Subject: Long-flight quadcopter with loudspeaker

Hello,

We are a specialist maker of drones, sold through dealers to rescue teams and event stewards. They need to talk to people on the ground for a long time without landing, so we want a long-flight quadcopter with a loudspeaker under it. We expect to build 100 a year.

It should hover for an hour with the loudspeaker aboard. Take-off mass should be no more than 14 kg, and hovering at that mass should take no more than 1,300 W. Some customers will hang another load of up to 5 kg in the loudspeaker's place. It belongs in the 1,200 mm class, measured diagonally between rotors. It must take the 30 inch (762 mm) propellers that our dealers stock: 4 mm centre hole, four M3 screws on a 23 mm circle, 0.4 kg a set, run at up to 2,800 rpm. Dealers' chargers take 22.2 V (6S) lithium packs.

It travels in a car. With the propellers off, it has to pack into a space 650 mm square and 650 mm high, with no loose parts to forget. Crews change batteries in the field without tools. They aim the loudspeaker by hand before take-off, anywhere from level to 50 degrees down, and speak through it with handheld radios at 400 to 480 MHz.

It works outdoors from -20 to 50 °C, in light rain, and lands on rough grass. Keep 70 mm clear under everything but the feet. It should survive a landing at three times its weight.

This is an expensive tool. Flight time and reliability come before price, but dealers must be able to repair it. Our workshop machines and cuts light alloy, prints plastics and assembles. We can't work carbon sheet, and this number won't pay for injection moulds.

Regards,
Product manager

## Design

## What an hour of hover costs

Four 762 mm rotors sweep 1.82 m². I budget 11.1 kg without propellers, but my piece-by-piece estimate is 12.45 kg, so I work with that: 12.85 kg with propellers, or 126 N. Ideal hover power is 126^1.5 / √(2 × 1.2 × 1.82) = 676 W. At about 59 % overall efficiency that makes 1,150 W.

Two 6S packs of 30 Ah hold 44.4 V × 30 Ah = 1,332 Wh. Seven eighths of that is 1,166 Wh, just over an hour. In parallel they would give 22.2 V and hover would draw 52 A. In series it draws 26 A, so the leads can be lighter. Series wins.

The packs weigh 5.2 kg. With a 5 kg load, 14 kg would leave 3.8 kg for everything else, which I can't reach. That version comes to about 17.3 kg, and I use it for the landing case.

## Loads

At double thrust for 14 kg, each rotor pulls 14 × 9.81 × 2 / 4 = 69 N. A landing at three times 17.3 kg puts 17.3 × 9.81 × 3 / 2 = 255 N on each skid.

## Folding 925 mm into 650 mm

A 1,200 mm diagonal leaves 849 - 762 = 87 mm between propeller tips, but the open aircraft is 925 mm square over its motors. Removable arms would pack small, but they are loose parts. Arms swung flat beside the hull clash: from a hinge 257 mm out, the motor's centre ends within about 21 mm of the next arm's hinge.

So the arms fold down. The hinge pin sits 445 mm above the floor and the pod reaches 382 mm beyond it, so the folded pod hangs 63 mm up, clear of the 30 mm high skid caps. A hinge less than about 194 mm from the centre would put the pod on the ground.

Each joint is two turned aluminium halves bonded into 32 × 29 mm carbon tubes. A fluted M38 × 1.5 sleeve pulls their faces together. About six turns free it, and it then slides clear of the fold. At full thrust the joint carries 69 N × 0.336 m = 23 N m. A 5 mm coiled spring pin brakes the unlocked arm, which asks 2.3 N m, or 2.3 + 0.1 × 9.81 × 0.34 = 2.6 N m with its propeller still on. A standard pin, rolled from 0.42 mm strip, would grip with an estimated 2.5 N m. The heavy-duty pin fits the same hole and is rolled from 0.56 mm strip. Its grip grows at least with the square of that thickness, to about 2.5 × (0.56 / 0.42)² = 4.4 N m.

## Two plates and the arm roots

One plate would take the arm and leg moments in bending. Two plates 38 mm apart take much of them in their own plane. They are laser-cut from 2 mm aluminium 6061, which the shop can work, at a cost in mass. Milled clamps hold each arm at 92 and 144 mm from the centre. At the outer clamp's edge the tube sees 69 N × 0.449 m = 31 N m on a section modulus of 1,047 mm³, about 30 MPa.

The clamp caps have their own bolts, so the upper plate comes off with the arms still held. The canopy is ABS, vacuum formed over one form with 3 degrees of draft. That tool suits 100 a year.

## Motor and controller in one pod

The motors drive the propellers directly. At 100 rpm/V they give 0.0955 N m/A. Hover at 14 kg asks an estimated 1.3 N m and double thrust 2.6 N m, or 27 A in the phases; the controller allows 30 A. Hover at 17.3 kg asks about 1.6 N m, the motor's rating. Unloaded speed is 4,440 rpm, well above the 2,800 rpm needed. Two 6901 bearings carry the 12 mm shaft. The lower one is fixed and takes the lift; the upper slides on a wave spring.

Controllers in the hull would send three phase leads through every fold and their heat under the canopy. In the pod, only a supply pair and a signal pair cross the fold, and a thermal pad carries heat into the ribbed aluminium cover.

## Batteries that come out by hand

The packs stand side by side in a box under the hull, open at the front. Floor and back are 2 mm aluminium, the sides routed phenolic laminate, all screwed to four sawn rails. Foam pads grip the packs, which slide on a PET film.

Screws across the front would need a tool. Instead, one upright bar hinged at its foot overlaps the inner edges of both packs by 5.5 mm, and a spring bolt in it enters a slot in the lower plate. The user pulls the plugs, draws the knob 6 mm, swings the bar down and slides the packs out. Each new pack's lead has to be fed through the box to the rear, where a 112 × 74 mm window lets a hand reach it.

## A short horn that can tilt

A straight horn would need over 240 mm of length for its sound path. Folding the path round a reflector fits it into 125 mm. Horn, reflector, housing and lid are printed in PA12 and painted, since moulds are ruled out.

The horn hangs on a bolt between two rubber friction washers. About half a kilogram, 60 mm from the pivot, asks some 0.3 N m; I estimate the grip at 2.5 N m. Stops on the horn's rib set the range at 0 to 60 degrees. The lowest point of the mouth swings on a 160 mm radius about a pivot 247.5 mm up, so 87 mm stays clear at the worst angle.

## Legs that load both plates

The legs are 23 × 20 mm carbon tubes, 21.5 degrees from upright. At the socket's mouth a hard landing gives 255 N × 0.145 m = 37 N m, or 72 MPa in the tube. At the bolts it is 41 N m. A milled pillar above each bracket leads this into both plates, as a couple of about 1.1 kN over 38 mm. Printed PA12 tees join legs to skids.

## Compass, aerials and leads

The compass and satellite receiver stand on a slanted mast, away from the supply leads, held by non-magnetic screws. The telemetry aerial stands about 110 mm from it, centre to centre, on a nylon bracket.

All arm leads run inside the tubes, with 24 mm of slack; the fold uses about 20. A braided conduit guides them across the hinge. There is no main fuse, because it would stop four motors in flight. The packs' protection boards cut a short circuit, and pulling a plug isolates everything. In series, either board can stop the motors too, so a trip level safely above the 80 A peak has to be agreed with the packs' maker.

## Building and repairing it

The lower plate comes first, with its clamp halves, upper rails, box sides and leg brackets. Finished arms are laid in and capped, and the upper plate closes the hull. The distribution board, 96 mm across its flats, drops through a 130 mm hatch that the avionics tray covers. Box floor, loudspeaker, legs, packs, canopy and mast follow. For repair, a pod comes off with three screws and a connector in the tube.

## Check against the brief

- **One hour with loudspeaker:** to be tested. The calculation has almost no margin beyond the eighth held back. Speech at full power (24 V × 1.6 A = 38 W) and cold packs cut into that. With speech throughout, 1,166 Wh / 1,188 W gives only 59 minutes, so some of the 12.45 - 11.1 = 1.35 kg over budget has to come off.
- **14 kg at take-off:** estimated at 12.85 kg with the loudspeaker, to be weighed. Missed with a 5 kg load, at about 17.3 kg. Hover then takes about 1,800 W and lasts some 39 minutes, and full thrust is only 28 / 17.3 = 1.6 times the weight. Before that version is released it needs a second, lighter pair of 6S packs, 5.2 - 3.3 = 1.9 kg together, which brings thrust back to twice the weight but cuts hover to roughly 20 minutes. Whether packs that small can feed four controllers at 20 A each, and how the box grips them, has to be worked out once the aircraft is weighed, since 1.9 kg leaves nothing over for a heavier one.
- **5 kg in the loudspeaker's place:** to be tested. The load hangs from the hanger plate through the box's floor, rails and laminate sides.
- **1,300 W at 14 kg, and 2,800 rpm:** to be tested. The hover sum for 14 kg comes to about 1,300 W, which leaves no margin; if it takes more, a more efficient motor is needed. At double thrust each shaft takes 2.6 N m × 293 rad/s = 762 W, out of the 888 W that the controller's supply limit of 20 A gives at 44.4 V, so losses may hold the speed a little lower, the more so as the packs empty. That limit would then have to rise, within the pack plugs' 90 A.
- **1,200 mm class, 30 inch propellers and their seat:** met, with 1,200 mm between opposite rotors, 87 mm between tips, a 4 mm pilot and four M3 holes on a 23 mm circle.
- **Packed size:** met, at 553 × 496 × 547 mm with nothing removed but the propellers.
- **Ground clearance:** met, 87 mm under the loudspeaker with the arms open, against 70 mm. Another load has to keep to the same limit.
- **Aim:** met, 0 to 60 degrees for the 0 to 50 asked.
- **Batteries without tools, 6S chargers:** met. With the loudspeaker aimed level, the open bar can touch its reflector, so the bar's stop has to be changed to open it less far. Until then, crews should tilt the loudspeaker down first.
- **Handheld radios:** the amplifier's receiver covers 400 to 480 MHz; range to be tested.
- **Landing at three times the weight, and on rough grass:** to be tested, the printed tees above all, also with one skid touching first.
- **Temperature and light rain:** to be tested. The amplifier is varnished and the speaker housing has a gasket and drains, but the battery box is open. Either the packs must be sealed against rain, or the box needs covers; the plugs hang behind the box, so they must be sealed in both cases.
- **No carbon sheet, no injection moulds:** met. The carbon tubes are bought cut and drilled. The canopy has to be ordered too, as the shop doesn't vacuum form.
- **Repair by dealers:** met for pods, legs and whole arms, which come off with screws. Tubes bonded into a joint or tee are replaced together with it.
- **Price:** not costed.

Two spots need watching. The fold's grip is an estimate, 4.4 - 2.6 = 1.8 N m above what the arm asks with its propeller on, and wear may still let an unlocked arm drop. That can strike or pinch a hand, so before release the grip has to be tested new and after repeated folding, with the propeller still on. The handbook must tell crews to hold the arm by its pod while they slide the sleeve back. The sleeve is tightened by hand, so the locked joint needs a proof load of 35 N m, one and a half times what it carries at full thrust. The model doesn't yet have the lighter packs or their grip in the box, only the 30 Ah packs.

design.py (build123d, millimetres) builds the pieces and their assembly, and ends with product, the parts list, where each made piece names the folder of its shop programs. Its other words: bodies: what moves as one, the first standing still; joins: how the copies of a body hold; joints: a tree, each at 0 in the pose drawn; stops: copies that meet at the end of a range; couples: gears, screws, belts and cables; springs: their two ends; cables: drawn only; order: each copy with the way it comes from, and how far; show: about six seconds of the product at work; yearly: how many are made in a year; spec: the ratings, loads, sizes and flows of such a product; drives: what moves each axis; tools: tool points with their payload; balances: it walks, flies, swims or balances. Part 1 of 4:

FILE: design.py
"""Long-endurance quadcopter, 1,200 mm wheelbase, with a horn loudspeaker."""
import math

from build123d import *


# ---- Threads
PITCH = {2.5: 0.45, 3: 0.5, 4: 0.7}
TAP_DRILL = {2.5: 2.05, 3: 2.5, 4: 3.3}
CLEAR = {2.5: 2.9, 3: 3.4, 4: 4.5}
UNDER_TAP = 3  # pitches of drilled hole under a blind thread
LEAD_IN = 0.4
TAPPING_PILOT = 2.3  # for 2.9 mm screws in nylon

# ---- Layout
PACK_VOLTS, MOTOR_AMPS, PHASE_AMPS = 44.4, 20, 30  # two 6S packs in series; each controller limits its supply and its phases to these
WHEELBASE = 1200
ROTOR_R = WHEELBASE / 2
ARM_Z = 458
ARM_ANGLES = (315, 45, 135, 225)  # front right, rear right, rear left, front left
TUBE_D, TUBE_WALL = 32, 1.5
TUBE_PLAY, TUBE_HOLE = 0.1, 3.2  # carbon tubes are ground to +-0.05; pinched seats are this much wider

PLATE_T, PLATE_GAP = 2, 38
LOWER_TOP = ARM_Z - PLATE_GAP / 2
LOWER_Z = LOWER_TOP - PLATE_T
UPPER_Z = LOWER_TOP + PLATE_GAP
UPPER_TOP = UPPER_Z + PLATE_T
HULL_HALF_W, HULL_DIAGONAL, NOSE_HALF_W, HULL_HALF_L = 134, 159, 68, 163  # the tail repeats the nose
NOSE_CORNER_R, SIDE_CORNER_R = 40, 19
LOWER_INSET, UPPER_INSET = 2.5, 5
RIM_CHAMFER = 0.4  # under the lower plate, where the aircraft is lifted by hand
CLAMP_RS, CLAMP_W, CLAMP_T, CLAMP_GAP, CLAMP_PITCH, CLAMP_CORNER = (92, 144), 50, 14, 1, 40, 1
CAP_SCREW_PITCH, CAP_SINK = 25, (6, 3.5)  # the upper plate's screws; counterbores for the clamp bolts
KEY_PIN_D, KEY_PIN_L, KEY_PIN_PRESS = 3, 6, 2.98  # keeps each root tube from turning
SPACER_D, SPACER_THREAD, SPACER_AT = 6, 8, (50, 146)
PILLAR_W, PILLAR_T, PILLAR_FOOT, PILLAR_PITCH, PILLAR_THREAD = 28, 10, 8, 20, 8  # takes a leg's moment into both plates
HATCH_D, TRAY_FLATS, TRAY_SCREW_R = 130, 150, 71  # the distribution board comes out under the tray
TRAY_TOP = UPPER_TOP + PLATE_T
POST_AT, POST_W, POST_BACK, POST_THREAD = (124.5, 68), 10, 5, 8  # canopy posts
GROMMET_HOLE, GROMMET_LIP = 10, 1.5
GROMMETS = ((-92, 32), (100, 60), (63, 135), (100, -60))  # speaker supply, GNSS lead, speaker control, telemetry coax
BUTTON_AT, BUTTON_HOLE = (-117, -42), 8.3
AERIAL_AT, AERIAL_HOLE, AERIAL_D, AERIAL_L = (-109, 48), 6.3, 8, 71  # the control aerial hangs under the hull, in the pilot's sight
SOCKET_AT, SOCKET_HOLE, SOCKET_PITCH = (24, 143), (22, 11), 28  # XT90E-M panel plugs, with a finger's room between them
SOCKET_DROP, PLUG_GRIP_L = 12, 22
CABLE_SLOT, CABLE_SLOT_R = (40, 14), 54
LIGHTENING_D, LIGHTENING_R = 28, 118
PDB_FLATS, PDB_SQUARE, PDB_POST, BOARD_T = 96, 45, 15, 1.6  # M3 on a 45 square
PDB_PACK_HOLES, PDB_LEAD_HOLE, PDB_PLUG_PITCH = [(x, 41) for x in (-15, -5, 5, 15)], 3.6, 7.2  # 10 AWG leads; XT60 sockets face the arms
PDB_HOLE_R = PDB_SQUARE / math.sqrt(2)
PDB_Z = LOWER_TOP + PDB_POST
CONTROLLER, DAMPER, DAMPER_PITCH = (44, 68, 16), (14, 14, 6), (28, 52)
REGULATOR, REGULATOR_X = (25, 45, 12), 115
RADIO, RADIO_Y = (46, 26, 11), 92

# ---- Canopy
CANOPY_Z, CANOPY_WALL, CANOPY_DRAFT, CANOPY_EDGE_R = 437.5, 1.6, 3, 12
CROWN_X = (0, 30, 58, 95, 140)
CROWN = {0: (535, 527, 524, 518, 514), 60: (532, 524, 523, 516, 512), 120: (519, 518, 519, 511, 507), 172: (513, 513, 514, 506, 502)}  # heights at CROWN_X, for each |y|
NOTCH_W, LIP_W, LIP_PROUD = 35, 46, 4
SEAL_T, SEAL_SQUEEZE = 0.8, 0.15  # rubber washers under the canopy's screws
CANOPY_SLOPE = math.tan(math.radians(CANOPY_DRAFT))

# ---- Arm joint: z runs out along the arm from the mating faces
FOLD_R, FOLD_ANGLE = 264, 90
JOINT_THREAD, JOINT_PITCH, LOCK_TURNS = 38, 1.5, 10  # M38 x 1.5; the turns that draw the sleeve clear of the fold
SPIGOT_D, SPIGOT_BORE, JOINT_BORE, BORE_FLARE, FLARE_ARC = TUBE_D - 2 * TUBE_WALL - 0.2, 22, 16, 1.5, 240
COLLAR_D, COLLAR_FACE, COLLAR_END, RELIEF_D, THREAD_L, ROOT_END = 43, 12, 16, 35.6, 9.5, 52
FLANGE_D, FLANGE_L, OUTER_END = 36, 22, 58
PIN_D, PIN_L, PIN_DROP, PIN_BACK, PIN_SPOT = 5, 20, 12.5, 7, 6
PIN_TIGHT = 0.03  # a heavy-duty coiled spring pin, 5.3 when free, brakes the eye with about 4.4 N m; the arm's weight asks 2.3, or 2.6 with its propeller
KNUCKLE_R = 8  # more than PIN_BACK, so that the outer half's face lifts off the root half as it folds
TONGUE_W, TONGUE_R, TONGUE_RAMP = 9, 4.8, 1.4
FORK_W = TONGUE_W + 0.1
HEEL_DROP, HEEL_END = PIN_DROP + COLLAR_FACE - PIN_BACK, 3  # folded, this flat under the tongue lies on the collar's face
ROOT_SCREW, OUTER_SCREW = -37, 44
SLEEVE_D, SLEEVE_L, SLEEVE_LAP, SLEEVE_BORE, SLEEVE_MOUTH_D, SLEEVE_THREAD = 44, 40, 11, 36.4, 38.4, (-8.5, 1.5)
RING_BORE_D, RING_CORD, RING_GROOVE_Z, RING_GROOVE_W, RING_GROOVE_D = 35.5, 1.5, 4, 2, 38.4  # the O-ring travels with the sleeve, on the plain flange, and meets no thread
SLEEVE_RIB, SLEEVE_RIB_D, SLEEVE_RECESS_D, SLEEVE_EDGE = 4, TUBE_D + 0.6, 37, 1
SLEEVE_END = SLEEVE_L - SLEEVE_LAP
SLEEVE_TRAVEL = OUTER_SCREW - 2.85 - FLANGE_L - SLEEVE_RIB  # off its thread it slides on, up to the head of the tube's screw
FLUTES, FLUTE_R, FLUTE_DEPTH = 18, 2.5, 0.9
CONDUIT_D, CONDUIT_ENDS, BUSH_T, BUSH_SEAT = 8.5, (-34, 50), 6, -18  # semi-rigid slit braided conduit over the leads: fast in the root half, sliding in the outer
ROOT_TUBE_L = 164
ROOT_TUBE_R = FOLD_R - COLLAR_END - ROOT_TUBE_L

# ---- Motor pod: origin on the rotor axis at arm height, the arm toward -x
POD_D, POD_BOTTOM, POD_TOP, POD_DECK, POD_BORE = 78, -11, 13, 3, 73
NECK_W, NECK_END, NECK_BLEND = 38, -56, 10
BARREL_D, BARREL_START, BARREL_END, BARREL_BLEND, TUBE_STOP = 35.5, -42, -82, 4.5, -46
LUG_W, LUG_L, LUG_BOTTOM, LUG_CORNER = 13, 18, -26.5, 3
PINCH_X, PINCH_Z = (-77.5, -68.5), -22.5
SLIT_W, SLIT_SAW, POD_SLIT_END = 1.5, 40, (-66, -34)
POD_SCREW_X = -51  # keeps the pod from turning on its tube
WIRE_WAY_D, WIRE_WAY_Z, WIRE_SEAT_D, WIRE_PLUG_T, PLUG_GRIP = 16, 1, 19, 3, 0.6  # slit rubber plugs grip the leads on both sides of the controller
SUPPLY_WIRE, SUPPLY_Z, SIGNAL_WIRE, SIGNAL_Z, PHASE_WIRE, PHASE_PITCH = 3.4, 3, 2.2, -3, 2.4, 4
HARNESS = {"plus": (2, 0.8), "minus": (-2, 0.8), "signal": (0, -1.8)}  # the leads' places across the arm
POD_CONNECTOR, PIGTAIL_L = (28, 14, 6.5), 70  # it lies in the tube, and comes out of the pod's barrel by a finger's length
BULLET_D, BULLET_L, BULLET_AT, BULLET_PITCH = 4.4, 16, (4, 2.5), 5  # x, z of the phase connectors
COVER_T, COVER_SCREW_R, COVER_BOSS_R, COVER_BOSS_BLEND, COVER_THREAD = 3, 35, 3.2, 6.5, 7
RIBS, RIB_PITCH, RIB_GROOVE, RIB_DEPTH, RIB_FIELD, RIB_HALF_L = 7, 8, 4, 1.4, 31, 22
DRAIN_D, DRAIN_R, DRAIN_ANGLE = 3, 34.5, 25
PHASE_SLOT, PHASE_R, DECK_HOLE = (16, 7), 28, 18
ESC_FLATS, ESC_DIAGONAL, ESC_HOLES, ESC_BOSS_D, ESC_BOSS_H = 68, 62, (30, 48), 6, 2.1
ESC_PAD = (42, 40, 2.5)  # squeezed to the height of the bosses
ESC_SUPPLY_AT, ESC_SUPPLY_HOLE, ESC_PHASE_X, ESC_PHASE_PITCH, ESC_PHASE_HOLE = (-30, 7.5), 2.3, 24, 13, 2
ESC_Z = POD_BOTTOM + ESC_BOSS_H
OUTER_TUBE_L = ROTOR_R + TUBE_STOP - FOLD_R - FLANGE_L

# ---- Motor: z from the top of the pod. 24 slots, 28 poles
MOTOR_D, MOTOR_H, MOTOR_CIRCLE = 76, 32, 40  # base: 4 x M4 on a 40 circle
BASE_D, BASE_FOOT_D, BASE_H, BASE_RIM = 74, 48, 6.5, 2
BASE_TUBE_D, BASE_TUBE_H, BASE_STEP_D, BASE_WAIST = 29.96, 24, 33, 21
BASE_WINDOW = (25, 34, 22, 3.5)  # inner and outer radius, half angle, corner
BEARING_BORE, BEARING_D, BEARING_W, BEARING_Z, INNER_RING_D = 12, 24, 6, (1, 18), 15.8  # 6901
FIXED_SEAT_D, FLOATING_SEAT_D, WAVE_SPRING = 23.99, 24.01, (20.5, 23.7, 1.5)  # the lower bearing takes the lift; the upper slides on a wave spring
ABUTMENT_D, JOURNAL_D = 15.6, 11.99
STATOR_D, STATOR_BORE, STATOR_Z, STATOR_H, SLOTS, POLES = 68, 30, 10.5, 12, 24, 28
RING_Z, RING_TOP, RING_BORE, MAGNET, RING_SEAM = 7.5, 27, 73, (2, 6), (3, 0.5, 0.25)  # seam: height, width, depth
BELL_D, BELL_DECK, BELL_BORE, BELL_HUB_D, BELL_HUB_Z = 74, 2.5, 69, 30, 25
BELL_WINDOW, BELL_VENTS, BELL_VENT_W = (17, 31, 21, 3.5), 12, 5
PROP_CIRCLE, STUD_D, STUD_H = 23, 4, 14  # propeller seat: 4 mm pilot, 4 x M3 on a 23 circle
BELL_Z = BEARING_Z[1] + BEARING_W
SHAFT_HEAD_D, SHAFT_HEAD_H, SHAFT_PRESS_D, SHAFT_Z, SHAFT_THREAD = 16, 1.5, 12.03, 2.3, 10
SHAFT_CAP_T, SHAFT_CAP_SPIGOT = 2.5, (11.95, 1)
COUNTERSINK = {2.5: 5.6, 4: 9}

# ---- Landing gear: the leg's own z runs up its axis from the middle of the socket's head
LEG_D, LEG_WALL, LEG_L, LEG_ANGLE, LEG_X, LEG_Z = 23, 1.5, 416, 21.5, 99, 424
SKID_D, SKID_WALL, SKID_L, SKID_Z = 18, 1.5, 420, 14
LEG_AXIS = (LEG_Z - SKID_Z) / math.cos(math.radians(LEG_ANGLE))
SKID_X = LEG_X + LEG_AXIS * math.sin(math.radians(LEG_ANGLE))
BRACKET_X, BRACKET_W, BRACKET_BASE, BRACKET_CORNER, LEG_BOLT_PITCH, LEG_BOLT_HOLE = (-21, 17), 32, 6, 6.5, 21, 4.2
BRACKET_H, BRACKET_GAP, BRACKET_LEAD_IN = LOWER_Z - LEG_Z, 18.1, 0.6
BRACKET_SCREWS = [(x, y) for x in (-14, 10) for y in (-5, 5)]
BRACKET_GROOVES, BRACKET_GROOVE = (-18, -12.5, -7), (2.5, 4.5, 1.5)  # width, lower end, depth
HEAD_T, HEAD_R, HEAD_FOOT = 18, 6, -11
LEG_SOCKET_D, LEG_SOCKET_END, LEG_STOP = 26, -44, -13
LEG_WINDOW, LEG_WINDOW_Z = (14, 10), -21.5
LEG_LUG_W, LEG_LUG_X, LEG_LUG_L, LEG_LUG_BLEND = 11, -22, 14, 3.5
LEG_PINCH_X, LEG_PINCH_Z, LEG_SLIT_END = -17.8, (-40.5, -33.5), (-29.5, -31)
LEG_BOLTS = [(s * LEG_BOLT_PITCH / 2 * math.cos(math.radians(LEG_ANGLE)), -s * LEG_BOLT_PITCH / 2 * math.sin(math.radians(LEG_ANGLE))) for s in (-1, 1)]
TEE_D, TEE_H, TEE_SLEEVE_D, TEE_L, TEE_BOLT_Z, TEE_SEAT, TEE_PLAY = 27, 40, 24, 70, 31, 14, 0.3
TEE_SECTIONS = ((-10, 10, 30), (4, TEE_D, 60), (TEE_H, TEE_D, 33))  # z, width, length: the socket spreads fore and aft
TEE_FLOOR = LEG_AXIS + LEG_STOP - 0.4 - LEG_L
CAP_D, CAP_L, CAP_END, CAP_GRIP = 32, 30, 5, 0.4

# ---- Battery box
BOX_W, BOX_L, BOX_Z, PANEL_T = 146, 250, 303, 2
BOX_INSIDE = BOX_W - 2 * PANEL_T
FLOOR_TOP = BOX_Z + PANEL_T
BOX_H = LOWER_Z - BOX_Z
RAIL_W, RAIL_H, RAIL_END_THREAD = 6, 10, 7
RAIL_X = (BOX_INSIDE - RAIL_W) / 2
RAIL_ZS = (FLOOR_TOP + RAIL_H / 2, LOWER_Z - RAIL_H / 2)
RAIL_UPRIGHT, RAIL_ACROSS = (-115, -45, 45), (-105, -35, 35, 105)
TIE_SLOT, TIE_SLOT_AT = (13, 5), (-22, -7)
SIDE_WINDOW, SIDE_WINDOW_Y, SIDE_WINDOW_Z = (56, 44), (-70, 0, 70), 350
BACK_WINDOW, BACK_WINDOW_Z = (112, 74), 385  # a hand reaches the packs' leads through it
PACK, PACK_FRONT, PACK_LEAD_IN = (61, 236, 111), -125.5, 4
PACK_HANDLE, PACK_HANDLE_RIM = (48, 22, 3), 5  # a flat pull handle at the top of its front
FLOOR_PAD, LINER_T = (126, 236, 3), 0.5  # the packs slide on a film over the foam
PACK_Z = FLOOR_TOP + FLOOR_PAD[2] + LINER_T
PAD_L, PAD_RAMP, PAD_TOE = 180, 25, 3  # side and top pads press each pack with 15 N together
SIDE_PAD, SIDE_PAD_Z, TOP_PAD, TOP_PAD_X = (7.3, 12), 400, (18, 10), 54.5  # height and width of each
BACK_PAD, BACK_PAD_Z = (100, 20, 15), 330
GUIDE_T, GUIDE_H, GUIDE_L, GUIDE_TAPER, GUIDE_SCREW_Y, GUIDE_THREAD = 6, 12, 135, (12, 1.5), (-112, -60, -8), 7  # between the packs
PACK_X = (GUIDE_T + PACK[0]) / 2

# ---- Retaining bar: hinged at its foot
BAR_W, BAR_T, BAR_H, BAR_OPEN = 17, 9, 113.5, 182
BAR_PIN_D, BAR_PIN_L, BAR_PIN_PRESS, BAR_PIN_RUN, BAR_PIN_Z, BAR_LUG_R, BAR_FORK_PLAY = 3, 16, 2.98, 3.05, 303.5, 4, 0.2
BAR_PIN_Y = PACK_FRONT - BAR_T / 2
BAR_RECESS_W, BAR_RECESS_DEPTH, BAR_RECESSES = 10, 1, ((14, 48), (67, 109))
STRAP_W, STRAP_T, STRAP_PLAY, STRAP_TRAVEL, STRAP_ENDS = 13, 5, 0.4, 6, (27, LOWER_TOP + 1 - BAR_PIN_Z)  # a spring bolt; the closing bar slides it under the lower plate at 12 degrees, and into its slot
CHANNEL_END, CHANNEL_LIP, CHANNEL_MOUTH, CHANNEL_T = 22, 1.5, 4.2, STRAP_T + 0.2  # a T-slot, whose lips keep strap and spring in
STRAP_BACK = CHANNEL_LIP + (CHANNEL_T - STRAP_T) / 2
KNOB_Y, KNOB_D, KNOB_H, KNOB_NECK_D = 58.5, 13, 3.5, 5
KNOB_NECK_L = BAR_T + 0.1 - STRAP_BACK - STRAP_T
LATCH_SPRING_D, LATCH_WIRE, LATCH_FITTED, LATCH_FREE = 4.8, 0.55, 24, 31  # 4.5 N shut, 8.5 N drawn
LATCH_SEAT = CHANNEL_END - math.sqrt((STRAP_W + STRAP_PLAY) ** 2 - LATCH_SPRING_D ** 2) / 2

# ---- Hanger and loudspeaker: the horn's own y runs back along its axis from the mouth
HANGER_X, HANGER_Y, HANGER_EDGE = 41, (-28, 8), 5.5
HANGER_Z = BOX_Z - PLATE_GAP - PLATE_T
POST_FOOT_D, POST_FOOT_L = 7.5, 9
CLIP_AT = (46, 34)
TILT, TILT_RANGE = 24, (0, 60)
FORK_L, FORK_BASE, FORK_CHEEK, FORK_NOSE_R, FORK_SCREW_Y, STOP_H = 24, 5, 3, 10, 7, 10.5
FIN_T, FRICTION_T, FRICTION_SQUEEZE = 6, 1.5, 0.35  # rubber washers as wide as the cheeks: 300 N, 2.5 N m or more
FORK_GAP = FIN_T + 2 * (FRICTION_T - FRICTION_SQUEEZE)
PIVOT_Z, PIVOT_S, PIVOT_H, PIVOT_HOLE = HANGER_Z - FORK_BASE - STOP_H, 115, 60, 4.3
SHELL = 2
FLARE = ((0, 90, 48, 89.5, 31, 5), (26, 77, 48, 73, 34, 9), (54, 63, 49, 54, 36, 18), (80, 50, 50, 36.5, 36.5, 28))  # y, half width, half height, corner x, z and radius
MOUTH_BEAD = 3
BOWL_D, HORN_L, BOWL_CORNER = 88, 118, 8
THROAT_BOSS_D, INSERT_D, INSERT_L, THROAT_D = 46, 40, 14, 20
DRIVER_THREAD, DRIVER_PITCH = 1.375 * 25.4, 25.4 / 18  # horn driver: 1 3/8 inch, 18 threads an inch
SOUND_TUBE_END, SOUND_TUBE_D, SPIDER_END = 20, 26, 4
REFLECTOR_D, REFLECTOR_REAR_D, REFLECTOR_FRONT, REFLECTOR_REAR, REFLECTOR_SEAT = 47, 60, -7, 88, 1
HOUSING_D, HOUSING_NOSE_D, HOUSING_SHOULDER, HOUSING_END, HOUSING_RIBS = 104, 76, 138, 172, 8
HORN_SCREW_R, CAP_SCREW_R, BOSS_D, BOSS_L = 32, 46.5, 7, 11
PAD_X, PAD_S, PAD_TOP, PAD_UNDER, PAD_D = (-19, 21), 163, 50, 41.5, 16  # power socket, aerial
PAD_HOLES = (8.3, AERIAL_HOLE)
CREST_R, CREST_H, CREST_L = 13, 61, 10  # the round boss on top of the housing
HOUSING_DRAIN_D, HOUSING_DRAINS = 2.5, (123, 141)  # at the lowest points over the whole tilt
GASKET_T, GASKET_SQUEEZE = 1, 0.2
LID_S = HOUSING_END + GASKET_T - GASKET_SQUEEZE
LID_T, AMPLIFIER, AMP_PITCH, AMP_BOSS_H, LID_SOCKET_Z = 2.5, (60, 40), (52, 32), 7.5, -34

# ---- Mast
MAST_FOOT, MAST_ANGLE, MAST_D, MAST_BORE, MAST_L, MAST_SUNK = (143.5, 433), 27, 7, 4, 108, 2
MAST_AT = (1.5, 56)  # across the lean, y
MAST_BASE_Y, MAST_BASE_X, MAST_BASE_T, MAST_BLOCK = (38, 62), 116, 9.5, 8
MAST_SCREWS, MAST_BLEND = [(122, 44), (122, 56)], 6.5
MAST_PIN_D, MAST_PIN_HOLE, MAST_PIN_LS, MAST_PINS = 2, 2.05, (12, 10), (5.5, 99)  # cross pins set the compass's heading
MAST_TIES, GNSS_WIRE = (40, 78), 2.5
WHIP_AT, WHIP_L, WHIP_PAD = (-3.5, -55, -5), 121, (16, 3)  # in front of the mast, 110 from the GNSS head
WHIP_SCREWS = [(x, -y) for x, y in MAST_SCREWS]
GNSS_D, GNSS_H, GNSS_X, GNSS_Z = 58, 11, 197, 536
MAST_HEAD, MAST_HEAD_X, MAST_SOCKET_D, MAST_SOCKET_L = (30, 30, 8), 202, 10.5, 18
GNSS_PITCH, GNSS_SINK, GNSS_THREAD = 22, 2, 5

DOWN = (Align.CENTER, Align.CENTER, Align.MAX)
UP = (Align.CENTER, Align.CENTER, Align.MIN)
ACROSS = Plane.XZ  # its sketches are (x, z); it faces -y
SIDEWAYS = Plane.YZ  # its sketches are (y, z); it faces +x


def polar(r, angle):
    return r * math.cos(math.radians(angle)), r * math.sin(math.radians(angle))


def circle_of(r, count, start=0):
    return [polar(r, start + k * 360 / count) for k in range(count)]


def corners(x, y):
    return [(a * x, b * y) for a in (-1, 1) for b in (-1, 1)]


def on_arms(r, across):
    return [tuple((Rot(0, 0, a) * Pos(r, across)).position)[:2] for a in ARM_ANGLES]


CLAMP_BOLTS, CAP_SCREWS = ([p for r in CLAMP_RS for s in (-1, 1) for p in on_arms(r, s * pitch / 2)] for pitch in (CLAMP_PITCH, CAP_SCREW_PITCH))
RIM_SPACERS, TRAY_SPACERS = corners(*SPACER_AT), corners(*polar(TRAY_SCREW_R, 67.5))
RIM_SCREWS = RIM_SPACERS + corners(*POST_AT)
PILLAR_X = sum(x for x, _ in BRACKET_SCREWS) / len(BRACKET_SCREWS)
PILLAR_SCREWS = corners(LEG_X + PILLAR_X, PILLAR_PITCH / 2)
RAIL_SCREWS = [(s * RAIL_X, y) for s in (-1, 1) for y in RAIL_UPRIGHT]
LEG_SCREWS = [(s * (LEG_X + x), y) for s in (-1, 1) for x, y in BRACKET_SCREWS]
PDB_SCREWS = circle_of(PDB_HOLE_R, 4)
SOCKETS = [(s * SOCKET_AT[0], SOCKET_AT[1]) for s in (-1, 1)]
SOCKET_SCREWS = [(x + s * SOCKET_PITCH / 2, y) for x, y in SOCKETS for s in (-1, 1)]
HANGER_POSTS = [(s * HANGER_X, y) for s in (-1, 1) for y in HANGER_Y]
GUIDE_SCREWS = [(0, y) for y in GUIDE_SCREW_Y]
FORK_SCREWS = [(0, s * FORK_SCREW_Y) for s in (-1, 1)]
COVER_SCREWS = circle_of(COVER_SCREW_R, 4, 45)
MOTOR_SCREWS = circle_of(MOTOR_CIRCLE / 2, 4, 45)
ESC_SCREWS, DRAINS = corners(ESC_HOLES[0] / 2, ESC_HOLES[1] / 2), circle_of(DRAIN_R, 2, DRAIN_ANGLE)
ESC_SUPPLY_HOLES, ESC_PHASE_HOLES = [(ESC_SUPPLY_AT[0], s * ESC_SUPPLY_AT[1]) for s in (1, -1)], [(ESC_PHASE_X, k * ESC_PHASE_PITCH) for k in (1, 0, -1)]
GNSS_SCREWS = [(GNSS_X, MAST_AT[1] + s * GNSS_PITCH / 2) for s in (-1, 1)]
HORN_SCREWS, LID_SCREWS = circle_of(HORN_SCREW_R, 4, 45), circle_of(CAP_SCREW_R, 4, 45)
AMP_SCREWS = corners(AMP_PITCH[0] / 2, AMP_PITCH[1] / 2)


# ---- Features and sketches that several pieces share
def bore(d, depth):
    Cylinder(d / 2, depth, align=DOWN, mode=Mode.SUBTRACT)


def seat(d, depth):
    """A bore with a lead-in."""
    bore(d, depth)
    Cone(d / 2, d / 2 + LEAD_IN, LEAD_IN, align=DOWN, mode=Mode.SUBTRACT)


def tapped(d, depth):
    bore(d, depth)
    bore(TAP_DRILL[d], depth + UNDER_TAP * PITCH[d])


def countersunk(d, depth):
    bore(CLEAR[d], depth)
    Cone(0, COUNTERSINK[d] / 2, COUNTERSINK[d] / 2, align=DOWN, mode=Mode.SUBTRACT)


def facing(origin, way):
    return Location(Plane(origin=origin, z_dir=way))


def outline(points, plane=Plane.XZ):
    with BuildSketch(plane) as sketch:
        Polygon(*points, align=None)
    return sketch.sketch


def near(shapes, *points):
    return [min(shapes, key=lambda v: math.dist((v.X, v.Y), p)) for p in points]


def rounded_square(width, height, radius):
    with BuildSketch() as sketch:
        RectangleRounded(width, height, radius)
    return sketch.sketch


def hull_outline(inset=0):
    reach = HULL_DIAGONAL * math.sqrt(2)
    nose, side = (NOSE_HALF_W, reach - NOSE_HALF_W), (HULL_HALF_W, reach - HULL_HALF_W)
    with BuildSketch() as sketch:
        with BuildLine():
            for s in (1, -1):
                Polyline((s * nose[0], -s * nose[1]), (s * side[0], -s * side[1]), (s * side[0], s * side[1]), (s * nose[0], s * nose[1]))
                ThreePointArc((s * nose[0], s * nose[1]), (0, s * HULL_HALF_L), (-s * nose[0], s * nose[1]))
        make_face()
        fillet(near(sketch.vertices(), *corners(*nose)), NOSE_CORNER_R)
        fillet(near(sketch.vertices(), *corners(*side)), SIDE_CORNER_R)
        if inset:
            offset(amount=-inset)
    return sketch.sketch


def windows(inner, outer, half_angle, corner):
    with BuildSketch() as one:
        Circle(outer)
        Circle(inner, mode=Mode.SUBTRACT)
        Polygon((0, 0), polar(2 * outer, -half_angle), polar(2 * outer, half_angle), align=None, mode=Mode.INTERSECT)
        fillet(one.vertices().filter_by(lambda v: abs(v.Y) > 1), corner)
    with BuildSketch() as six:
        with PolarLocations(0, 6):
            add(one.sketch)
    return six.sketch


def octagon(flats, corner):
    with BuildSketch() as sketch:
        RegularPolygon(flats / 2, 8, major_radius=False, rotation=22.5)
        fillet(sketch.vertices(), corner)
    return sketch.sketch


def tube(d, wall, length, holes=(), through=False, side_holes=(), hole=TUBE_HOLE):
    with BuildPart() as part:
        Cylinder(d / 2, length, align=UP)
        Cylinder(d / 2 - wall, length, align=UP, mode=Mode.SUBTRACT)
        for z in holes:
            with Locations(facing((0, -d / 2, z), (0, -1, 0))):
                bore(hole, d if through else d / 2)
        for z in side_holes:
            with Locations(facing((-d / 2, 0, z), (-1, 0, 0))):
                bore(CLEAR[3], d / 2)
    return part.part


def slit_hole(at, d, angle):
    """A lead's hole in a rubber plug, and the slit that lets the lead in; the plug's seat presses it shut."""
    with BuildSketch() as sketch:
        with Locations(at):
            Circle(d / 2)
            Rectangle(SPIGOT_BORE, PLUG_GRIP, rotation=angle, align=(Align.MIN, Align.CENTER))
    return sketch.sketch


def panel(sketch, thickness):
    with BuildPart() as part:
        extrude(sketch, thickness)
    return part.part


# ---- Centre frame
def lower_plate_sketch():
    with BuildSketch() as sketch:
        add(hull_outline(LOWER_INSET))
        for d, places in ((CLEAR[3], CLAMP_BOLTS + RIM_SCREWS + TRAY_SPACERS + RAIL_SCREWS + PDB_SCREWS + MAST_SCREWS + WHIP_SCREWS), (CLEAR[4], LEG_SCREWS),
                          (CLEAR[2.5], SOCKET_SCREWS), (GROMMET_HOLE, GROMMETS), (BUTTON_HOLE, [BUTTON_AT]), (AERIAL_HOLE, [AERIAL_AT])):
            with Locations(*places):
                Circle(d / 2, mode=Mode.SUBTRACT)
        with Locations(*SOCKETS):
            RectangleRounded(*SOCKET_HOLE, 2, mode=Mode.SUBTRACT)
        with Locations((0, PACK_FRONT - STRAP_BACK - STRAP_T / 2)):
            SlotCenterToCenter(STRAP_W, STRAP_T + STRAP_PLAY, mode=Mode.SUBTRACT)
    return sketch.sketch


def make_lower_plate():
    with BuildPart() as part:
        extrude(lower_plate_sketch(), PLATE_T)
        chamfer(part.faces().sort_by(Axis.Z)[0].outer_wire().edges(), RIM_CHAMFER)
    return part.part


def upper_plate_sketch():
    with BuildSketch() as sketch:
        add(hull_outline(UPPER_INSET))
        Circle(HATCH_D / 2, mode=Mode.SUBTRACT)
        with Locations(*CAP_SCREWS, *RIM_SCREWS, *TRAY_SPACERS):
            Circle(CLEAR[3] / 2, mode=Mode.SUBTRACT)
        with Locations(*PILLAR_SCREWS):
            Circle(CLEAR[4] / 2, mode=Mode.SUBTRACT)
        with PolarLocations(LIGHTENING_R, 4, 45):
            Circle(LIGHTENING_D / 2, mode=Mode.SUBTRACT)
    return sketch.sketch


def make_upper_plate():
    return panel(upper_plate_sketch(), PLATE_T)


def tray_sketch():
    with BuildSketch() as sketch:
        add(octagon(TRAY_FLATS, 8))
        with Locations(*TRAY_SPACERS):
            Circle(CLEAR[3] / 2, mode=Mode.SUBTRACT)
        with PolarLocations(CABLE_SLOT_R, 4):
            SlotOverall(*CABLE_SLOT, rotation=90, mode=Mode.SUBTRACT)
    return sketch.sketch


def make_avionics_tray():
    return panel(tray_sketch(), PLATE_T)


def pillar_foot_sketch():
    with BuildSketch() as sketch:
        with Locations((sum(BRACKET_X) / 2, 0)):
            RectangleRounded(BRACKET_X[1] - BRACKET_X[0], PILLAR_W, 1)
    return sketch.sketch


def make_leg_pillar():
    """A foot as long as the leg bracket under it, and an upright between the bracket's screws."""
    with BuildPart() as part:
        extrude(pillar_foot_sketch(), PILLAR_FOOT)
        with Locations((PILLAR_X, 0, 0)):
            Box(PILLAR_T, PILLAR_W, PLATE_GAP, align=UP)
        with Locations(*[(x, y, PILLAR_FOOT) for x, y in BRACKET_SCREWS]):
            bore(CLEAR[4], PILLAR_FOOT)
        with Locations(*[(PILLAR_X, s * PILLAR_PITCH / 2, PLATE_GAP) for s in (-1, 1)]):
            tapped(4, PILLAR_THREAD)
    return part.part


def clamp_sketch():
    with BuildSketch() as sketch:
        RectangleRounded(CLAMP_W, (PLATE_GAP - CLAMP_GAP) / 2, CLAMP_CORNER, align=(Align.CENTER, Align.MIN))
        with Locations((0, PLATE_GAP / 2)):
            Circle(TUBE_D / 2, mode=Mode.SUBTRACT)
    return sketch.sketch


def make_clamp_half():
    """Screwed to the lower plate from below; its cap's bolts enter the same threads from above."""
    with BuildPart() as part:
        extrude(clamp_sketch(), CLAMP_T / 2, both=True)
        with Locations(*[facing((s * CLAMP_PITCH / 2, 0, 0), (0, -1, 0)) for s in (-1, 1)]):
            bore(3, PLATE_GAP)
        with Locations(facing((0, 0, 0), (0, -1, 0))):
            bore(KEY_PIN_PRESS, PLATE_GAP / 2)
    return part.part


def make_clamp_cap():
    with BuildPart() as part:
        extrude(clamp_sketch(), CLAMP_T / 2, both=True)
        with Locations(*[facing((s * CLAMP_PITCH / 2, 0, 0), (0, -1, 0)) for s in (-1, 1)]):
            bore(CLEAR[3], PLATE_GAP)
            bore(*CAP_SINK)
        with Locations(*[facing((s * CAP_SCREW_PITCH / 2, 0, 0), (0, -1, 0)) for s in (-1, 1)]):
            bore(3, PLATE_GAP / 2)
    return part.part


def make_spacer_post():
    with BuildPart() as part:
        Cylinder(SPACER_D / 2, PLATE_GAP, align=UP)
        chamfer(part.edges().filter_by(GeomType.CIRCLE), 0.3)
        with Locations(facing((0, 0, PLATE_GAP), (0, 0, 1)), facing((0, 0, 0), (0, 0, -1))):
            tapped(3, SPACER_THREAD)
    return part.part


def canopy_inside(z):
    return HULL_HALF_W - CANOPY_WALL - (z - CANOPY_Z) * CANOPY_SLOPE


POST_PROFILE = [(-POST_BACK, 0), (canopy_inside(LOWER_TOP) - POST_AT[0], 0), (canopy_inside(UPPER_Z) - POST_AT[0], PLATE_GAP), (-POST_BACK, PLATE_GAP)]
CANOPY_NORMAL = (math.cos(math.radians(CANOPY_DRAFT)), 0, math.sin(math.radians(CANOPY_DRAFT)))
POST_SEAT = (canopy_inside(ARM_Z) - POST_AT[0], 0, PLATE_GAP / 2)


def make_canopy_post():
    with BuildPart() as part:
        extrude(outline(POST_PROFILE), POST_W / 2, both=True)
        with Locations(facing((0, 0, PLATE_GAP), (0, 0, 1)), facing((0, 0, 0), (0, 0, -1))):
            tapped(3, POST_THREAD)
        with Locations(facing(POST_SEAT, CANOPY_NORMAL)):
            bore(3, 2 * POST_W)
    return part.part


def notch_sketch(width, flare):
    """An arch about the arm's axis, open toward the rim."""
    drop = ARM_Z - CANOPY_Z + 10
    toe = polar(width / 2, flare)
    foot = toe[0] + (drop + toe[1]) * math.tan(math.radians(flare))
    with BuildSketch() as sketch:
        with BuildLine():
            ThreePointArc(toe, (0, width / 2), (-toe[0], toe[1]))
            Polyline((-toe[0], toe[1]), (-foot, -drop), (foot, -drop), toe)
        make_face()
    return sketch.sketch


def canopy_form(inset, skirt=0):
    """The canopy as a solid, inset from its outer face, and drawn on by skirt below the rim (z = 0)."""
    rows = sorted({s * y for y in CROWN for s in (-1, 1)})
    with BuildPart() as crown:
        for y in rows:
            ridge = sorted({(s * x, z - CANOPY_Z - inset) for x, z in zip(CROWN_X, CROWN[abs(y)]) for s in (-1, 1)})
            with BuildSketch(ACROSS.offset(-y)):
                with BuildLine():
                    Spline(*ridge)
                    Polyline(ridge[-1], (ridge[-1][0], -20), (ridge[0][0], -20), ridge[0])
                make_face()
        loft()
    with BuildPart() as lip:
        with BuildSketch(SIDEWAYS.shift_origin((0, 0, ARM_Z - CANOPY_Z)).offset(HULL_DIAGONAL - 25)):
            add(notch_sketch(LIP_W - 2 * inset, CANOPY_DRAFT))
        extrude(amount=40, dir=(1, 0, 0))
        split(bisect_by=Plane((HULL_DIAGONAL + LIP_PROUD - inset, 0, 0), z_dir=CANOPY_NORMAL), keep=Keep.BOTTOM)
        fillet(lip.faces().sort_by(Axis.X)[-1].edges().sort_by(Axis.Z)[1:], LIP_PROUD - 1 - inset)
        split(bisect_by=Plane.XY.offset(-skirt), keep=Keep.TOP)
    with BuildPart() as part:
        with BuildSketch(Plane.XY.offset(-skirt)):
            add(hull_outline(inset - skirt * CANOPY_SLOPE))
        extrude(amount=120, taper=CANOPY_DRAFT)
        add(crown.part, mode=Mode.INTERSECT)
        fillet(part.faces().sort_by(Axis.Z)[-1].edges(), CANOPY_EDGE_R - inset)
        with PolarLocations(0, 4, 45):
            add(lip.part)
    return part.part


CANOPY_SCREWS = [(Vector(s * canopy_inside(ARM_Z), t * POST_AT[1], ARM_Z - CANOPY_Z), Vector(s * CANOPY_NORMAL[0], 0, CANOPY_NORMAL[2])) for s in (-1, 1) for t in (-1, 1)]


def make_canopy():
    outside, inside = canopy_form(0), canopy_form(CANOPY_WALL, 1)
    with BuildPart() as part:
        add(outside)
        add(inside, mode=Mode.SUBTRACT)
        for angle in ARM_ANGLES:
            with BuildSketch(SIDEWAYS.rotated((0, 0, angle)).shift_origin((0, 0, ARM_Z - CANOPY_Z)).offset(HULL_DIAGONAL - 10)):
                add(notch_sketch(NOTCH_W, 0))
            extrude(amount=20, dir=(*polar(1, angle), 0), mode=Mode.SUBTRACT)
        with Locations(*[facing(at, way) for at, way in CANOPY_SCREWS]):
            Hole(CLEAR[3] / 2, 5)
    return part.part


def make_distribution_board():
    with BuildPart() as part:
        extrude(octagon(PDB_FLATS, 2), BOARD_T)
        with Locations(*PDB_SCREWS):
            Hole(1.6)
        with Locations(*PDB_PACK_HOLES):
            Hole(PDB_LEAD_HOLE / 2)
    return part.part


# ---- Arms
ROOT_TUBE_HOLES, OUTER_TUBE_HOLES = [CLAMP_RS[0] - ROOT_TUBE_R, FOLD_R + ROOT_SCREW - ROOT_TUBE_R], [OUTER_SCREW - FLANGE_L]
POD_TUBE_HOLES = [OUTER_TUBE_L + POD_SCREW_X - TUBE_STOP]


def make_root_tube():
    return tube(TUBE_D, TUBE_WALL, ROOT_TUBE_L, ROOT_TUBE_HOLES)


def make_outer_tube():
    return tube(TUBE_D, TUBE_WALL, OUTER_TUBE_L, OUTER_TUBE_HOLES, side_holes=POD_TUBE_HOLES)


ROOT_THREAD = [(JOINT_THREAD / 2 - 1, 0), (JOINT_THREAD / 2, -1), (JOINT_THREAD / 2, -THREAD_L)]
ROOT_RELIEF = [(RELIEF_D / 2, -THREAD_L), (RELIEF_D / 2, -COLLAR_FACE), (COLLAR_D / 2, -COLLAR_FACE)]
ROOT_SPIGOT = [(COLLAR_D / 2, 1 - COLLAR_END), (COLLAR_D / 2 - 1, -COLLAR_END), (SPIGOT_D / 2, -COLLAR_END), (SPIGOT_D / 2, 0.6 - ROOT_END), (SPIGOT_D / 2 - 0.6, -ROOT_END)]
ROOT_INSIDE = [(SPIGOT_BORE / 2 + 0.6, -ROOT_END), (SPIGOT_BORE / 2, 0.6 - ROOT_END), (SPIGOT_BORE / 2, BUSH_SEAT), (JOINT_BORE / 2, BUSH_SEAT)]
ROOT_FLARE = [(JOINT_BORE / 2, -BORE_FLARE), (JOINT_BORE / 2 + BORE_FLARE, 0)]
PIN_AT = (0, -PIN_DROP, -PIN_BACK)
KNUCKLE_AT = (KNUCKLE_R - PIN_DROP - PIN_BACK, -KNUCKLE_R)


def flared_slot(width, depth, lead_in):
    """A slot's section, down from its mouth at 0, with a lead-in on both cheeks."""
    side = [(width / 2 + lead_in, 0), (width / 2, -lead_in), (width / 2, -depth)]
    return side + [(-x, z) for x, z in side[::-1]]


def make_root_half():
    with BuildPart() as part:
        revolve(outline(ROOT_THREAD + ROOT_RELIEF + ROOT_SPIGOT + ROOT_INSIDE + ROOT_FLARE), Axis.Z)
        extrude(outline(flared_slot(FORK_W, COLLAR_FACE, LEAD_IN)), COLLAR_D, dir=(0, -1, 0), mode=Mode.SUBTRACT)
        with BuildSketch(SIDEWAYS):  # the outer half swings round this corner
            with Locations(KNUCKLE_AT):
                Rectangle(2 * KNUCKLE_R, 2 * KNUCKLE_R, align=(Align.MAX, Align.MIN))
                Circle(KNUCKLE_R, mode=Mode.SUBTRACT)
        extrude(amount=JOINT_THREAD, both=True, mode=Mode.SUBTRACT)
        with Locations(facing((JOINT_THREAD / 2, *PIN_AT[1:]), (1, 0, 0))):
            bore(PIN_D, JOINT_THREAD)
            bore(PIN_SPOT, (JOINT_THREAD - PIN_L) / 2)
        with Locations(facing((0, -SPIGOT_D / 2, ROOT_SCREW), (0, -1, 0))):
            bore(3, SPIGOT_D / 2)
    return part.part


TONGUE_TIP = -PIN_BACK - TONGUE_R
OUTER_OUTSIDE = [(SPIGOT_D / 2 - 0.6, OUTER_END), (SPIGOT_D / 2, OUTER_END - 0.6), (SPIGOT_D / 2, FLANGE_L), (FLANGE_D / 2 - 0.4, FLANGE_L), (FLANGE_D / 2, FLANGE_L - 1), (FLANGE_D / 2, TONGUE_TIP)]
OUTER_INSIDE = [(JOINT_BORE / 2, TONGUE_TIP), (JOINT_BORE / 2, 6), (SPIGOT_BORE / 2, 11), (SPIGOT_BORE / 2, OUTER_END - 0.6), (SPIGOT_BORE / 2 + 0.6, OUTER_END)]


def make_outer_half():
    with BuildPart() as blank:
        with BuildSketch(SIDEWAYS):
            with Locations(PIN_AT[1:]):
                Circle(TONGUE_R)
            Polygon((-HEEL_DROP, 0), (-HEEL_DROP, TONGUE_RAMP - PIN_BACK), (-PIN_DROP - TONGUE_R, -PIN_BACK), (TONGUE_R - PIN_DROP, -PIN_BACK), (TONGUE_R - PIN_DROP, 0), align=None)
        extrude(amount=TONGUE_W / 2, both=True)
        Box(2 * FLANGE_D, 2 * FLANGE_D, OUTER_END, align=UP)
    with BuildPart() as part:
        revolve(outline(OUTER_OUTSIDE + OUTER_INSIDE), Axis.Z)
        add(blank.part, mode=Mode.INTERSECT)
        with Locations((0, -HEEL_DROP, HEEL_END)):
            Box(FLANGE_D, FLANGE_D, FLANGE_D, align=(Align.CENTER, Align.MAX, Align.MAX), mode=Mode.SUBTRACT)
        tip_r, tip_depth, start = JOINT_BORE / 2 - 1, BORE_FLARE + 1, 90 - FLARE_ARC / 2  # the mouth is flared, and runs out beside the tongue
        revolve(outline([(tip_r, 0), (tip_r + tip_depth, 0), (tip_r, tip_depth)], ACROSS.rotated((0, 0, start))), Axis.Z, FLARE_ARC, mode=Mode.SUBTRACT)
        with Locations(polar(tip_r, start), polar(tip_r, start + FLARE_ARC)):
            Cone(tip_depth - 0.01, 0, tip_depth - 0.01, align=UP, mode=Mode.SUBTRACT)
        with Locations(facing(PIN_AT, (1, 0, 0))):
            Hole(PIN_D / 2, TONGUE_W)
        with Locations(facing((0, -SPIGOT_D / 2, OUTER_SCREW), (0, -1, 0))):
            bore(3, SPIGOT_D / 2)
    return part.part


def conduit_bush_sketch():
    with BuildSketch() as sketch:
        Circle((SPIGOT_BORE + PLUG_GRIP) / 2)
        add(slit_hole((0, 0), CONDUIT_D, 90), mode=Mode.SUBTRACT)
    return sketch.sketch


def make_conduit_bush():
    return panel(conduit_bush_sketch(), BUSH_T)


SLEEVE_OUTSIDE = [(SLEEVE_D / 2 - SLEEVE_EDGE, -SLEEVE_LAP), (SLEEVE_D / 2, SLEEVE_EDGE - SLEEVE_LAP), (SLEEVE_D / 2, SLEEVE_END - SLEEVE_EDGE), (SLEEVE_D / 2 - SLEEVE_EDGE, SLEEVE_END)]
SLEEVE_RECESS = [(SLEEVE_RECESS_D / 2 + 0.5, SLEEVE_END), (SLEEVE_RECESS_D / 2, SLEEVE_END - 0.5), (SLEEVE_RECESS_D / 2, FLANGE_L + SLEEVE_RIB), (SLEEVE_RIB_D / 2, FLANGE_L + SLEEVE_RIB)]
SLEEVE_NUT = [(SLEEVE_RIB_D / 2, FLANGE_L), (SLEEVE_BORE / 2, FLANGE_L), (SLEEVE_BORE / 2, SLEEVE_THREAD[1]), (JOINT_THREAD / 2, SLEEVE_THREAD[1])]
SLEEVE_MOUTH = [(JOINT_THREAD / 2, SLEEVE_THREAD[0]), (SLEEVE_MOUTH_D / 2, SLEEVE_THREAD[0] - 0.2), (SLEEVE_MOUTH_D / 2, -SLEEVE_LAP)]
FLUTE_CIRCLE_R = SLEEVE_D / 2 + FLUTE_R - FLUTE_DEPTH


def make_lock_sleeve():
    with BuildPart() as part:
        revolve(outline(SLEEVE_OUTSIDE + SLEEVE_RECESS + SLEEVE_NUT + SLEEVE_MOUTH), Axis.Z)
        with Locations((0, 0, RING_GROOVE_Z + RING_GROOVE_W)):
            bore(RING_GROOVE_D, RING_GROOVE_W)
        with PolarLocations(FLUTE_CIRCLE_R, FLUTES):
            Cylinder(FLUTE_R, 2 * SLEEVE_L, mode=Mode.SUBTRACT)
    return part.part


# ---- Motor pods
def pod_plan():
    with BuildSketch() as sketch:
        Circle(POD_D / 2)
        Rectangle(-NECK_END, NECK_W, align=(Align.MAX, Align.CENTER))
        fillet(near(sketch.vertices(), (-POD_D / 2, NECK_W / 2), (-POD_D / 2, -NECK_W / 2)), NECK_BLEND)
    return sketch.sketch


def pod_pocket():
    with BuildSketch() as sketch:
        Circle(POD_BORE / 2)
        with PolarLocations(COVER_SCREW_R, 4, 45):
            Circle(COVER_BOSS_R, mode=Mode.SUBTRACT)
        fillet(sketch.vertices().filter_by(lambda v: abs(v.Y) > 1 and math.hypot(v.X, v.Y) > POD_BORE / 2 - 0.01), COVER_BOSS_BLEND)
    return sketch.sketch


def barrel_and_lug(d, lug_w, lug_end, blend, corner):
    """A clamp's section, with its lug toward -y."""
    with BuildSketch() as sketch:
        Circle(d / 2)
        Rectangle(lug_w, -lug_end, align=(Align.CENTER, Align.MAX))
        fillet(near(sketch.vertices(), (lug_w / 2, -d / 2), (-lug_w / 2, -d / 2)), blend)
        fillet(sketch.vertices().group_by(Axis.Y)[0], corner)
    return sketch.sketch


def neck_section():
    with BuildSketch() as sketch:
        Circle(BARREL_D / 2)
        with Locations((0, POD_BOTTOM)):
            Rectangle(NECK_W, POD_TOP - POD_BOTTOM, align=(Align.CENTER, Align.MIN))
        fillet(sketch.vertices().filter_by(lambda v: 1 < abs(v.X) < BARREL_D / 2), BARREL_BLEND)
    return sketch.sketch


def pinch(half_width):
    """Clearance through the near jaw, thread through the far one."""
    bore(3, 2 * half_width)
    bore(CLEAR[3], half_width)

def make_motor_pod():
    with BuildPart() as part:
        with BuildSketch(Plane.XY.offset(POD_BOTTOM)):
            add(pod_plan())
        extrude(amount=POD_TOP - POD_BOTTOM)
        with BuildSketch(SIDEWAYS.offset(NECK_END)):
            add(neck_section())
        extrude(amount=BARREL_START - NECK_END, dir=(1, 0, 0))
        with BuildSketch(SIDEWAYS.offset(BARREL_END)):
            Circle(BARREL_D / 2)
        extrude(amount=NECK_END - BARREL_END)
        with BuildSketch(SIDEWAYS.offset(BARREL_END)):
            add(barrel_and_lug(BARREL_D, LUG_W, LUG_BOTTOM, BARREL_BLEND, LUG_CORNER))
        extrude(amount=LUG_L, dir=(1, 0, 0))
        with BuildSketch(Plane.XY.offset(POD_BOTTOM)):
            add(pod_pocket())
        extrude(amount=POD_TOP - POD_DECK - POD_BOTTOM, mode=Mode.SUBTRACT)
        with Locations(facing((BARREL_END, 0, 0), (-1, 0, 0))):
            seat(TUBE_D + TUBE_PLAY, TUBE_STOP - BARREL_END)
        with Locations(facing((TUBE_STOP, 0, WIRE_WAY_Z), (-1, 0, 0))):
            bore(WIRE_WAY_D, -POD_D / 3 - TUBE_STOP)
            bore(WIRE_SEAT_D, WIRE_PLUG_T)
        with BuildSketch(ACROSS):
            SlotCenterPoint((BARREL_END, POD_SLIT_END[1]), POD_SLIT_END, SLIT_SAW)
        extrude(amount=SLIT_W / 2, both=True, mode=Mode.SUBTRACT)
        with Locations(*[facing((x, -LUG_W / 2, PINCH_Z), (0, -1, 0)) for x in PINCH_X]):
            pinch(LUG_W / 2)
        with Locations(facing((POD_SCREW_X, -NECK_W / 2, 0), (0, -1, 0))):
            bore(3, NECK_W / 2)
        with Locations(*[facing((x, y, POD_BOTTOM), (0, 0, -1)) for x, y in COVER_SCREWS]):
            tapped(2.5, COVER_THREAD)
        with BuildSketch(Plane.XY.offset(POD_TOP)):
            Circle(DECK_HOLE / 2)
            with Locations(*MOTOR_SCREWS):
                Circle(CLEAR[4] / 2)
            with Locations((PHASE_R, 0)):
                SlotOverall(*PHASE_SLOT, rotation=90)
        extrude(amount=-POD_DECK, mode=Mode.SUBTRACT)
    return part.part


def wire_plug_sketch():
    with BuildSketch() as sketch:
        with Locations((0, WIRE_WAY_Z)):
            Circle((WIRE_SEAT_D + PLUG_GRIP) / 2)
        for s in (-1, 1):
            add(slit_hole((s * PDB_PLUG_PITCH / 2, SUPPLY_Z), SUPPLY_WIRE, 90 - s * 60), mode=Mode.SUBTRACT)
        add(slit_hole((0, SIGNAL_Z), SIGNAL_WIRE, -90), mode=Mode.SUBTRACT)
    return sketch.sketch


def make_wire_plug():
    return panel(wire_plug_sketch(), WIRE_PLUG_T)


def phase_plug_sketch():
    with BuildSketch() as sketch:
        SlotOverall(PHASE_SLOT[0] + PLUG_GRIP, PHASE_SLOT[1] + PLUG_GRIP, rotation=90)
        for k in (-1, 0, 1):
            add(slit_hole((0, k * PHASE_PITCH), PHASE_WIRE, 0), mode=Mode.SUBTRACT)
    return sketch.sketch


def make_phase_plug():
    return panel(phase_plug_sketch(), POD_DECK)


COVER_GROOVES = [(x, min(RIB_HALF_L, math.sqrt(RIB_FIELD ** 2 - x * x))) for x in [(k - (RIBS - 1) / 2) * RIB_PITCH for k in range(RIBS)]]  # x, half length


def make_pod_cover():
    with BuildPart() as part:
        Cylinder(POD_D / 2, COVER_T, align=DOWN)
        with Locations(*ESC_SCREWS):
            Cylinder(ESC_BOSS_D / 2, ESC_BOSS_H, align=UP)
            Hole(2.5 / 2)
        with Locations(*COVER_SCREWS):
            Hole(CLEAR[2.5] / 2)
        with Locations(*DRAINS):
            Hole(DRAIN_D / 2)
        with BuildSketch(Plane.XY.offset(-COVER_T)):
            for x, half in COVER_GROOVES:
                with Locations((x, 0)):
                    SlotOverall(2 * half, RIB_GROOVE, rotation=90)
        extrude(amount=RIB_DEPTH, mode=Mode.SUBTRACT)
    return part.part


def make_thermal_pad():
    return panel(rounded_square(*ESC_PAD[:2], 3), ESC_PAD[2])


def controller_sketch():
    with BuildSketch() as sketch:
        Rectangle(ESC_FLATS, ESC_FLATS)
        Rectangle(ESC_DIAGONAL, ESC_DIAGONAL, rotation=45, mode=Mode.INTERSECT)
        fillet(sketch.vertices(), 2)
    return sketch.sketch


def make_speed_controller():
    with BuildPart() as part:
        extrude(controller_sketch(), BOARD_T)
        for d, places in ((2.7, ESC_SCREWS), (ESC_SUPPLY_HOLE, ESC_SUPPLY_HOLES), (ESC_PHASE_HOLE, ESC_PHASE_HOLES)):
            with Locations(*places):
                Hole(d / 2)
    return part.part


# ---- Motors
BASE_UNDERSIDE = [(BASE_FOOT_D / 2, 0), (BASE_D / 2 - 2, BASE_H - BASE_RIM), (BASE_D / 2, BASE_H - BASE_RIM), (BASE_D / 2, BASE_H)]
BASE_UPPER = [(BASE_STEP_D / 2, BASE_H), (BASE_STEP_D / 2, STATOR_Z), (BASE_TUBE_D / 2, STATOR_Z), (BASE_TUBE_D / 2, BASE_TUBE_H - 0.5), (BASE_TUBE_D / 2 - 0.5, BASE_TUBE_H)]
SPRING_SEAT_Z, BEARING_SHOULDER_Z = BEARING_Z[1] - WAVE_SPRING[2], BEARING_Z[0] + BEARING_W
BASE_UPPER_SEAT = [(FLOATING_SEAT_D / 2 + 0.3, BASE_TUBE_H), (FLOATING_SEAT_D / 2, BASE_TUBE_H - 0.3), (FLOATING_SEAT_D / 2, SPRING_SEAT_Z), (BASE_WAIST / 2, SPRING_SEAT_Z)]
BASE_LOWER_SEAT = [(BASE_WAIST / 2, BEARING_SHOULDER_Z), (FIXED_SEAT_D / 2, BEARING_SHOULDER_Z), (FIXED_SEAT_D / 2, 0.5), (FIXED_SEAT_D / 2 + 0.5, 0)]


def make_motor_base():
    with BuildPart() as part:
        revolve(outline(BASE_UNDERSIDE + BASE_UPPER + BASE_UPPER_SEAT + BASE_LOWER_SEAT), Axis.Z)
        extrude(windows(*BASE_WINDOW), BASE_H, dir=(0, 0, 1), mode=Mode.SUBTRACT)
        with Locations(*MOTOR_SCREWS):
            Hole(4 / 2)
    return part.part


BELL_UNDER, BELL_SPIGOT_D = MOTOR_H - BELL_DECK, RING_BORE - 0.04
BELL_OUTSIDE = [(BELL_D / 2 - 0.8, MOTOR_H), (BELL_D / 2, MOTOR_H - 0.8), (BELL_D / 2, RING_TOP), (BELL_SPIGOT_D / 2, RING_TOP),
                (BELL_SPIGOT_D / 2, BELL_Z + LEAD_IN), (BELL_SPIGOT_D / 2 - LEAD_IN, BELL_Z)]
BELL_INSIDE = [(BELL_BORE / 2, BELL_Z), (BELL_BORE / 2, BELL_UNDER), (BELL_HUB_D / 2, BELL_UNDER), (BELL_HUB_D / 2, BELL_HUB_Z),
               (ABUTMENT_D / 2, BELL_HUB_Z), (ABUTMENT_D / 2, BELL_Z), (BEARING_BORE / 2, BELL_Z)]
BELL_SEAT = [(BEARING_BORE / 2, MOTOR_H - SHAFT_HEAD_H - 0.5), (BEARING_BORE / 2 + 0.5, MOTOR_H - SHAFT_HEAD_H), (SHAFT_HEAD_D / 2 + 0.2, MOTOR_H - SHAFT_HEAD_H), (SHAFT_HEAD_D / 2 + 0.2, MOTOR_H)]
PROP_SCREWS = circle_of(PROP_CIRCLE / 2, 4)


def make_motor_bell():
    with BuildPart() as part:
        revolve(outline(BELL_OUTSIDE + BELL_INSIDE + BELL_SEAT), Axis.Z)
        extrude(windows(*BELL_WINDOW), MOTOR_H, dir=(0, 0, 1), mode=Mode.SUBTRACT)
        with PolarLocations(BELL_D / 2, BELL_VENTS, 15):
            Box(10, BELL_VENT_W, BELL_UNDER, align=UP, mode=Mode.SUBTRACT)
        with Locations(*PROP_SCREWS):
            Hole(3 / 2)
    return part.part


SHAFT_JOURNAL = [(JOURNAL_D / 2 - LEAD_IN, SHAFT_Z), (JOURNAL_D / 2, SHAFT_Z + LEAD_IN), (JOURNAL_D / 2, BELL_Z), (SHAFT_PRESS_D / 2, BELL_Z + 0.2),
                 (SHAFT_PRESS_D / 2, MOTOR_H - SHAFT_HEAD_H), (SHAFT_HEAD_D / 2, MOTOR_H - SHAFT_HEAD_H)]
SHAFT_STUD = [(SHAFT_HEAD_D / 2, MOTOR_H - 0.1), (STUD_D / 2, MOTOR_H - 0.1), (STUD_D / 2, MOTOR_H + STUD_H - 0.4), (STUD_D / 2 - 0.4, MOTOR_H + STUD_H)]


def make_motor_shaft():
    with BuildPart() as part:
        revolve(outline([(0, SHAFT_Z), *SHAFT_JOURNAL, *SHAFT_STUD, (0, MOTOR_H + STUD_H)]), Axis.Z)
        with Locations(facing((0, 0, SHAFT_Z), (0, 0, -1))):
            tapped(4, SHAFT_THREAD)
    return part.part


def make_shaft_cap():
    """Its spigot centres it in the lower bearing; it clamps both inner rings, the spacer and the bell against the shaft's head."""
    with BuildPart() as part:
        Cylinder(ABUTMENT_D / 2, SHAFT_CAP_T, align=DOWN)
        Cylinder(SHAFT_CAP_SPIGOT[0] / 2, SHAFT_CAP_SPIGOT[1], align=UP)
        with Locations(facing((0, 0, -SHAFT_CAP_T), (0, 0, -1))):
            countersunk(4, SHAFT_CAP_T + SHAFT_CAP_SPIGOT[1])
    return part.part


SPACER_SLEEVE = (BEARING_BORE + 0.1, ABUTMENT_D, BEARING_Z[1] - BEARING_SHOULDER_Z)  # bore, outside, length


def make_bearing_spacer():
    return make_ring(*SPACER_SLEEVE)
